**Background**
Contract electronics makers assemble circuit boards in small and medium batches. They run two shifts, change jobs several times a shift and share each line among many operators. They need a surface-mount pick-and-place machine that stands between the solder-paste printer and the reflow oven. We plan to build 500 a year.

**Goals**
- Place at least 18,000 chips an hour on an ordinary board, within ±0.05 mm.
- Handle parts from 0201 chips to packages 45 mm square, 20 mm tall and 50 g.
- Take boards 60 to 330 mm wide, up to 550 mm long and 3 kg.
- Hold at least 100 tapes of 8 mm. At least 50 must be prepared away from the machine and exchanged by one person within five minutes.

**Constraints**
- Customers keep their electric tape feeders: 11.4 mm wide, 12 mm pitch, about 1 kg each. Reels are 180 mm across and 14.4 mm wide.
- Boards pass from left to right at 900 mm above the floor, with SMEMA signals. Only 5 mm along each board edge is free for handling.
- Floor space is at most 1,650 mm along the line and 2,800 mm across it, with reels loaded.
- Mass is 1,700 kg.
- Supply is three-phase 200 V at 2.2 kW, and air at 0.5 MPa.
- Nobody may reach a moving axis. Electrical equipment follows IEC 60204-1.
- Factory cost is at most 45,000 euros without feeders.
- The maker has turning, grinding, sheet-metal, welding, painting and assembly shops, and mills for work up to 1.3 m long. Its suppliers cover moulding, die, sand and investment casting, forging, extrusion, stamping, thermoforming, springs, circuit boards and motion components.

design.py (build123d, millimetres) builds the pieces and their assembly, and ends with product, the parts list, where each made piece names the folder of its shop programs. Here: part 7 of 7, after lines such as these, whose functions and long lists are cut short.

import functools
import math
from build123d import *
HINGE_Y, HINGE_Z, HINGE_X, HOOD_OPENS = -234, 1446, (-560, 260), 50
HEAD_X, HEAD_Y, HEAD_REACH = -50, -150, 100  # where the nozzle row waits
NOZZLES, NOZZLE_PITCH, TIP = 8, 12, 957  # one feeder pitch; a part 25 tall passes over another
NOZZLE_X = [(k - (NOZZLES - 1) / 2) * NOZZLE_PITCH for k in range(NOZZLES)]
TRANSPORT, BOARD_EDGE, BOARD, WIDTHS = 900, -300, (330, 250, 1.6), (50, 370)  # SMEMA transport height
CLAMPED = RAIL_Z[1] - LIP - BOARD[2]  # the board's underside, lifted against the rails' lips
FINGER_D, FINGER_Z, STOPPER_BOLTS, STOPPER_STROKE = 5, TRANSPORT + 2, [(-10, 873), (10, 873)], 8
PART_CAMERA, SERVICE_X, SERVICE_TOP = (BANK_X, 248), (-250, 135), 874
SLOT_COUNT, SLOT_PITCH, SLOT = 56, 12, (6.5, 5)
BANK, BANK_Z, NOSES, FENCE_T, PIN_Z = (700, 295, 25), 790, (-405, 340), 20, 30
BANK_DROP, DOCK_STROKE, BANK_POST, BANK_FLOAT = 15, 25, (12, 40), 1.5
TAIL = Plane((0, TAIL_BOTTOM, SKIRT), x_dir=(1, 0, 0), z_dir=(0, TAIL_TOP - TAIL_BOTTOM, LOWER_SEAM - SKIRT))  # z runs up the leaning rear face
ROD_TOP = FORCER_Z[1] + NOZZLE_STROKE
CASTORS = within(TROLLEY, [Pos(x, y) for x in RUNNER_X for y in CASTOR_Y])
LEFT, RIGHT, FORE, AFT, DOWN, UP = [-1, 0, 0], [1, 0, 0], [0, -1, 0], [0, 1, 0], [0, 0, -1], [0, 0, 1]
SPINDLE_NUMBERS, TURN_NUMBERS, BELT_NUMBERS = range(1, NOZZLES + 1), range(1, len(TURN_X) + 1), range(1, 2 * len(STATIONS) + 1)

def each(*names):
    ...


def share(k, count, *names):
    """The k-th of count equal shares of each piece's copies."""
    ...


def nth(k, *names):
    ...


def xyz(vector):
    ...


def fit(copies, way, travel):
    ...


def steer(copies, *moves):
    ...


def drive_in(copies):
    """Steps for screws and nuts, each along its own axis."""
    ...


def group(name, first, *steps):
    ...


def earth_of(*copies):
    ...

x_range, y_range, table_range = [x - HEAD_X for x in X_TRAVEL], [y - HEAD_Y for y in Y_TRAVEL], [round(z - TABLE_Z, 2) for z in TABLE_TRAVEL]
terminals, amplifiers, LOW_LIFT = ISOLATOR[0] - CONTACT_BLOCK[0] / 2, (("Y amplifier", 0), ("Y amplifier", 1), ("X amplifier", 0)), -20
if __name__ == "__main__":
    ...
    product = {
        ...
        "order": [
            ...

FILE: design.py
            group("lower right", each("Lower right panel"), *drive_in(each("Clinch nut")[2:4] + earth_of("Lower right panel-1")),
                  *drive_in(each("Mains gland", "Air inlet", "Line socket")), steer(each("Gland nut") + each("Large ring nut")[3:], xyz(TAIL.y_dir * -30), (-250, 0, 0))),
            group("middle left", each("Middle left panel"), fit(nth(1, "Seam strap"), RIGHT, 20), fit(each("Left pillar"), LEFT, 350), fit(nth(1, "Flare plate"), UP, 120), fit(each("Flare"), FORE, 130),
                  *drive_in(share(1, 2, "Flare screw") + earth_of("Middle left panel-1"))),
            group("middle right", each("Middle right panel"), fit(nth(2, "Seam strap"), LEFT, 20), fit(each("Right pillar"), RIGHT, 450), fit(nth(2, "Flare plate"), UP, 120), fit(each("Apron bar"), FORE, 20),
                  fit(each("Console apron"), FORE, 130), *drive_in(share(2, 2, "Flare screw") + each("Apron screw", "Isolator", "Front socket")),
                  fit(each("Guard switch"), FORE, 20), *drive_in(earth_of("Middle right panel-1") + each("Contact block") + each("Small ring nut")[3:] + share(1, 2, "Guard switch screw"))),
            *[steer([f"@{name}"], (out, 0, 0), (0, back, 0), (0, 0, 1300)) for name, out, back in (("lower left", -45, 25), ("lower right", 75, 25))],
            *[steer([f"@{name}"], (out, 0, 0), (0, 0, 800)) for name, out in (("middle left", -45), ("middle right", 110))],
            *drive_in(each("Lower panel screw", "Middle panel screw")),
            group("roof", each("Roof"), fit(each("Roof side", "Front roof tube", "Rear roof tube"), DOWN, 60), fit(each("Roof strip", "Tower pad"), DOWN, 60), fit(nth(1, "Strut pad"), RIGHT, 20), fit(nth(1, "Strut pin"), RIGHT, 20),
                  *drive_in(earth_of("Roof side-2", "Front roof tube-1")), fit(each("Tower pole", "Green lamp", "Amber lamp", "Red lamp", "Tower cap"), UP, 20), *drive_in(nth(3, "Large ring nut"))),
            fit(["@roof"], UP, 430), *drive_in(each("Strip screw")[:-1]),
            group("rear cover", each("Rear wall"), fit(each("Rear top"), UP, 20), fit(each("Hinge pad"), AFT, 20), fit(each("Rear strip"), FORE, 20), *drive_in(each("Pane screw") + earth_of("Rear wall-1")), fit(each("Rear window"), FORE, 20),
                  fit(nth(2, "Stop switch", "Stop mushroom"), AFT, 50), *drive_in(each("Pane nut") + nth(2, "Large ring nut"))),
            group("door", each("Rear door"), *drive_in(earth_of("Rear door-1")), fit(nth(1, "Rack side"), AFT, 20), fit(each("Rack rod", "Rack comb"), RIGHT, 20), fit(nth(2, "Rack side"), RIGHT, 20)),
            group("guard", each("Rear guard"), fit(each("Guard handle"), AFT, 20), fit(each("Guard target"), FORE, 30), *[fit(nth(k, "Wall leaf", "Guard leaf"), AFT, 20) for k in (1, 2)],
                  *drive_in(each("Guard handle screw", "Guard leaf screw") + share(2, 2, "Guard switch screw")), *drive_in(each("Guard leaf nut"))),
            fit(["@rear cover"], UP, 370), fit(["@guard"], AFT, 120), fit(["@door"], AFT, 120), *drive_in(each("Rear screw", "Wall leaf screw")),
            group("monitor", each("Monitor", "Screen"), fit(each("Monitor mount"), AFT, 20), *drive_in(each("Monitor screw"))),
            group("console", each("Console wall"), fit(each("Console top"), UP, 150), fit(each("Console plate"), AFT, 20), fit(nth(2, "Cheek") + each("Console tab"), LEFT, 20),
                  *drive_in(earth_of("Console wall-1") + each("Start button", "Halt button")),
                  fit(nth(1, "Stop switch", "Stop mushroom"), FORE, 50), *drive_in(each("Small ring nut")[:3] + nth(1, "Large ring nut")), fit(["@monitor"], FORE, 20), *drive_in(each("Mount screw", "Cable bush"))),
            fit(["@console"], UP, 420), *drive_in(each("Top screw") + each("Strip screw")[-1:]),
            group("hood", each("Hood wall"), fit(each("Hood top"), UP, 150), fit(each("Hood bar"), DOWN, 30), fit(nth(1, "Cheek") + each("Hood striker") + nth(2, "Strut pad"), RIGHT, 20),
                  fit(nth(2, "Strut pin"), RIGHT, 20), *drive_in(earth_of("Hood bar-1") + each("Hood stud", "Rail stud")), fit(each("Hood fascia", "Hood apron"), AFT, 20),
                  steer(each("Hood window"), (0, 1.8, -8.6), (0, 0, -13), (0, 20, 0), (0, 0, -60)), fit(each("Window rail"), AFT, 20), *drive_in(each("Hood nut")), fit(each("Hood handle"), FORE, 20), *drive_in(each("Handle screw")),
                  *[fit(nth(k, "Roof leaf", "Hood leaf"), UP, 20) for k in (1, 2)], *drive_in(share(2, 2, "Hinge screw"))),
            fit(["@hood"], UP, 500), *drive_in(share(1, 2, "Hinge screw")),
            steer(each("Gas spring tube", "Gas spring rod"), (400, 0, 0), (0, -60, 0), (0, 0, -430), (0, -700, 0)), fit(each("Strut clip"), FORE, 15),

            group("trolley", each("Trolley tray"), fit(nth(1, "Trolley side"), LEFT, 20), fit(each("Trolley bar", "Tape chute", "Funnel back"), RIGHT, 20), fit(each("Reel comb", "Funnel side"), RIGHT, 20),
                  fit(nth(2, "Trolley side"), RIGHT, 20), fit(each("Bank ledge"), UP, 20),
                  fit(nth(1, "Trolley grip") + each("Splice arm"), LEFT, 20), fit(nth(2, "Trolley grip"), RIGHT, 20), fit(each("Tape comb"), FORE, 40),
                  fit(each("Grip cap"), UP, 20), fit(each("Push bar"), UP, 20), *drive_in(each("Push bar screw")), fit(each("Trolley post", "Bin hanger"), DOWN, 20), fit(each("Trolley runner"), DOWN, 20),
                  *[fit(nth(k, "Castor fork", "Castor wheel"), DOWN, 20) for k in range(1, len(CASTORS) + 1)], fit(each("Splice plate"), FORE, 100), *drive_in(each("Splice screw", "Splice nut")),
                  steer(["@bank 1"], (0, 0, 40), (0, 30, 0), (0, 0, 200))),
            {**steer(["@trolley"], (0, 0, -BANK_DROP), (0, -650, 0)), "aside": dict.fromkeys(each("Dock ram"), [0, 0, -DOCK_STROKE])},
            group("bin", each("Waste bin"), fit(each("Bin pull"), FORE, 20)), fit(["@bin"], FORE, 900),
            steer(each("Reel")[::2], (0, 0, 15), (0, -450, 0)), steer(each("Reel")[1::2], (0, -20, 60), (0, -400, 150)),
            *[fit(nth(k, "Feeder", "Feeder handle"), FORE, 900) for k in range(1, SLOT_COUNT + 1)],
            fit(each("Work board"), LEFT, 1050),
        ],
        "show": [
            {"move": {"hood": HOOD_OPENS}, "seconds": 1},
            {"move": {"Y": NOSES[0] - 20 - HEAD_Y, "X": -288, "ZA": LOW_LIFT}, "seconds": 0.7},
            {"move": {f"Z{k}": BANK_Z + 110.5 - TIP - LOW_LIFT for k in SPINDLE_NUMBERS}, "seconds": 0.3},
            {"move": {f"Z{k}": 0 for k in SPINDLE_NUMBERS}, "seconds": 0.3},
            {"move": {"Y": PART_CAMERA[1] - HEAD_Y, "X": 0, **{f"T{k}": 180 for k in TURN_NUMBERS}}, "seconds": 0.9},
            *[step for k, (x, y) in enumerate(((100, -10), (260, -100), (190, 50), (70, -60)), 1) for down in [(f"Z{2 * k - 1}", f"Z{2 * k}")] for step in (
                {"move": {"X": x, "Y": y, f"T{k}": 90 * k}, "seconds": 0.4},
                {"move": dict.fromkeys(down, round(CLAMPED + BOARD[2] + 1 - TIP - LOW_LIFT, 1)), "seconds": 0.15}, {"move": dict.fromkeys(down, 0), "seconds": 0.15})],
            {"move": {"X": 0, "Y": 0, "ZA": 0, "table": table_range[0], "stopper": -STOPPER_STROKE}, "seconds": 0.7},
            {"move": {f"belt wheel {k}": 720 for k in BELT_NUMBERS}, "seconds": 0.5},
            {"move": {"hood": 0, "stopper": 0, "table": 0}, "seconds": 0.8},
        ],
        "spec": {"grams": 1700000, "volts": 200, "watts": 2200, "mates": [["Monitor mount-1", "VESA 75"]],
                 "flows": [{"of": "air", "bar": 0.8, "in": [HEAD_X + NOZZLE_X[0], HEAD_Y, TIP + 12], "out": [HEAD_X + NOZZLE_X[0], HEAD_Y, ROD_TOP - 15], "bore": 0.9}]},
    }
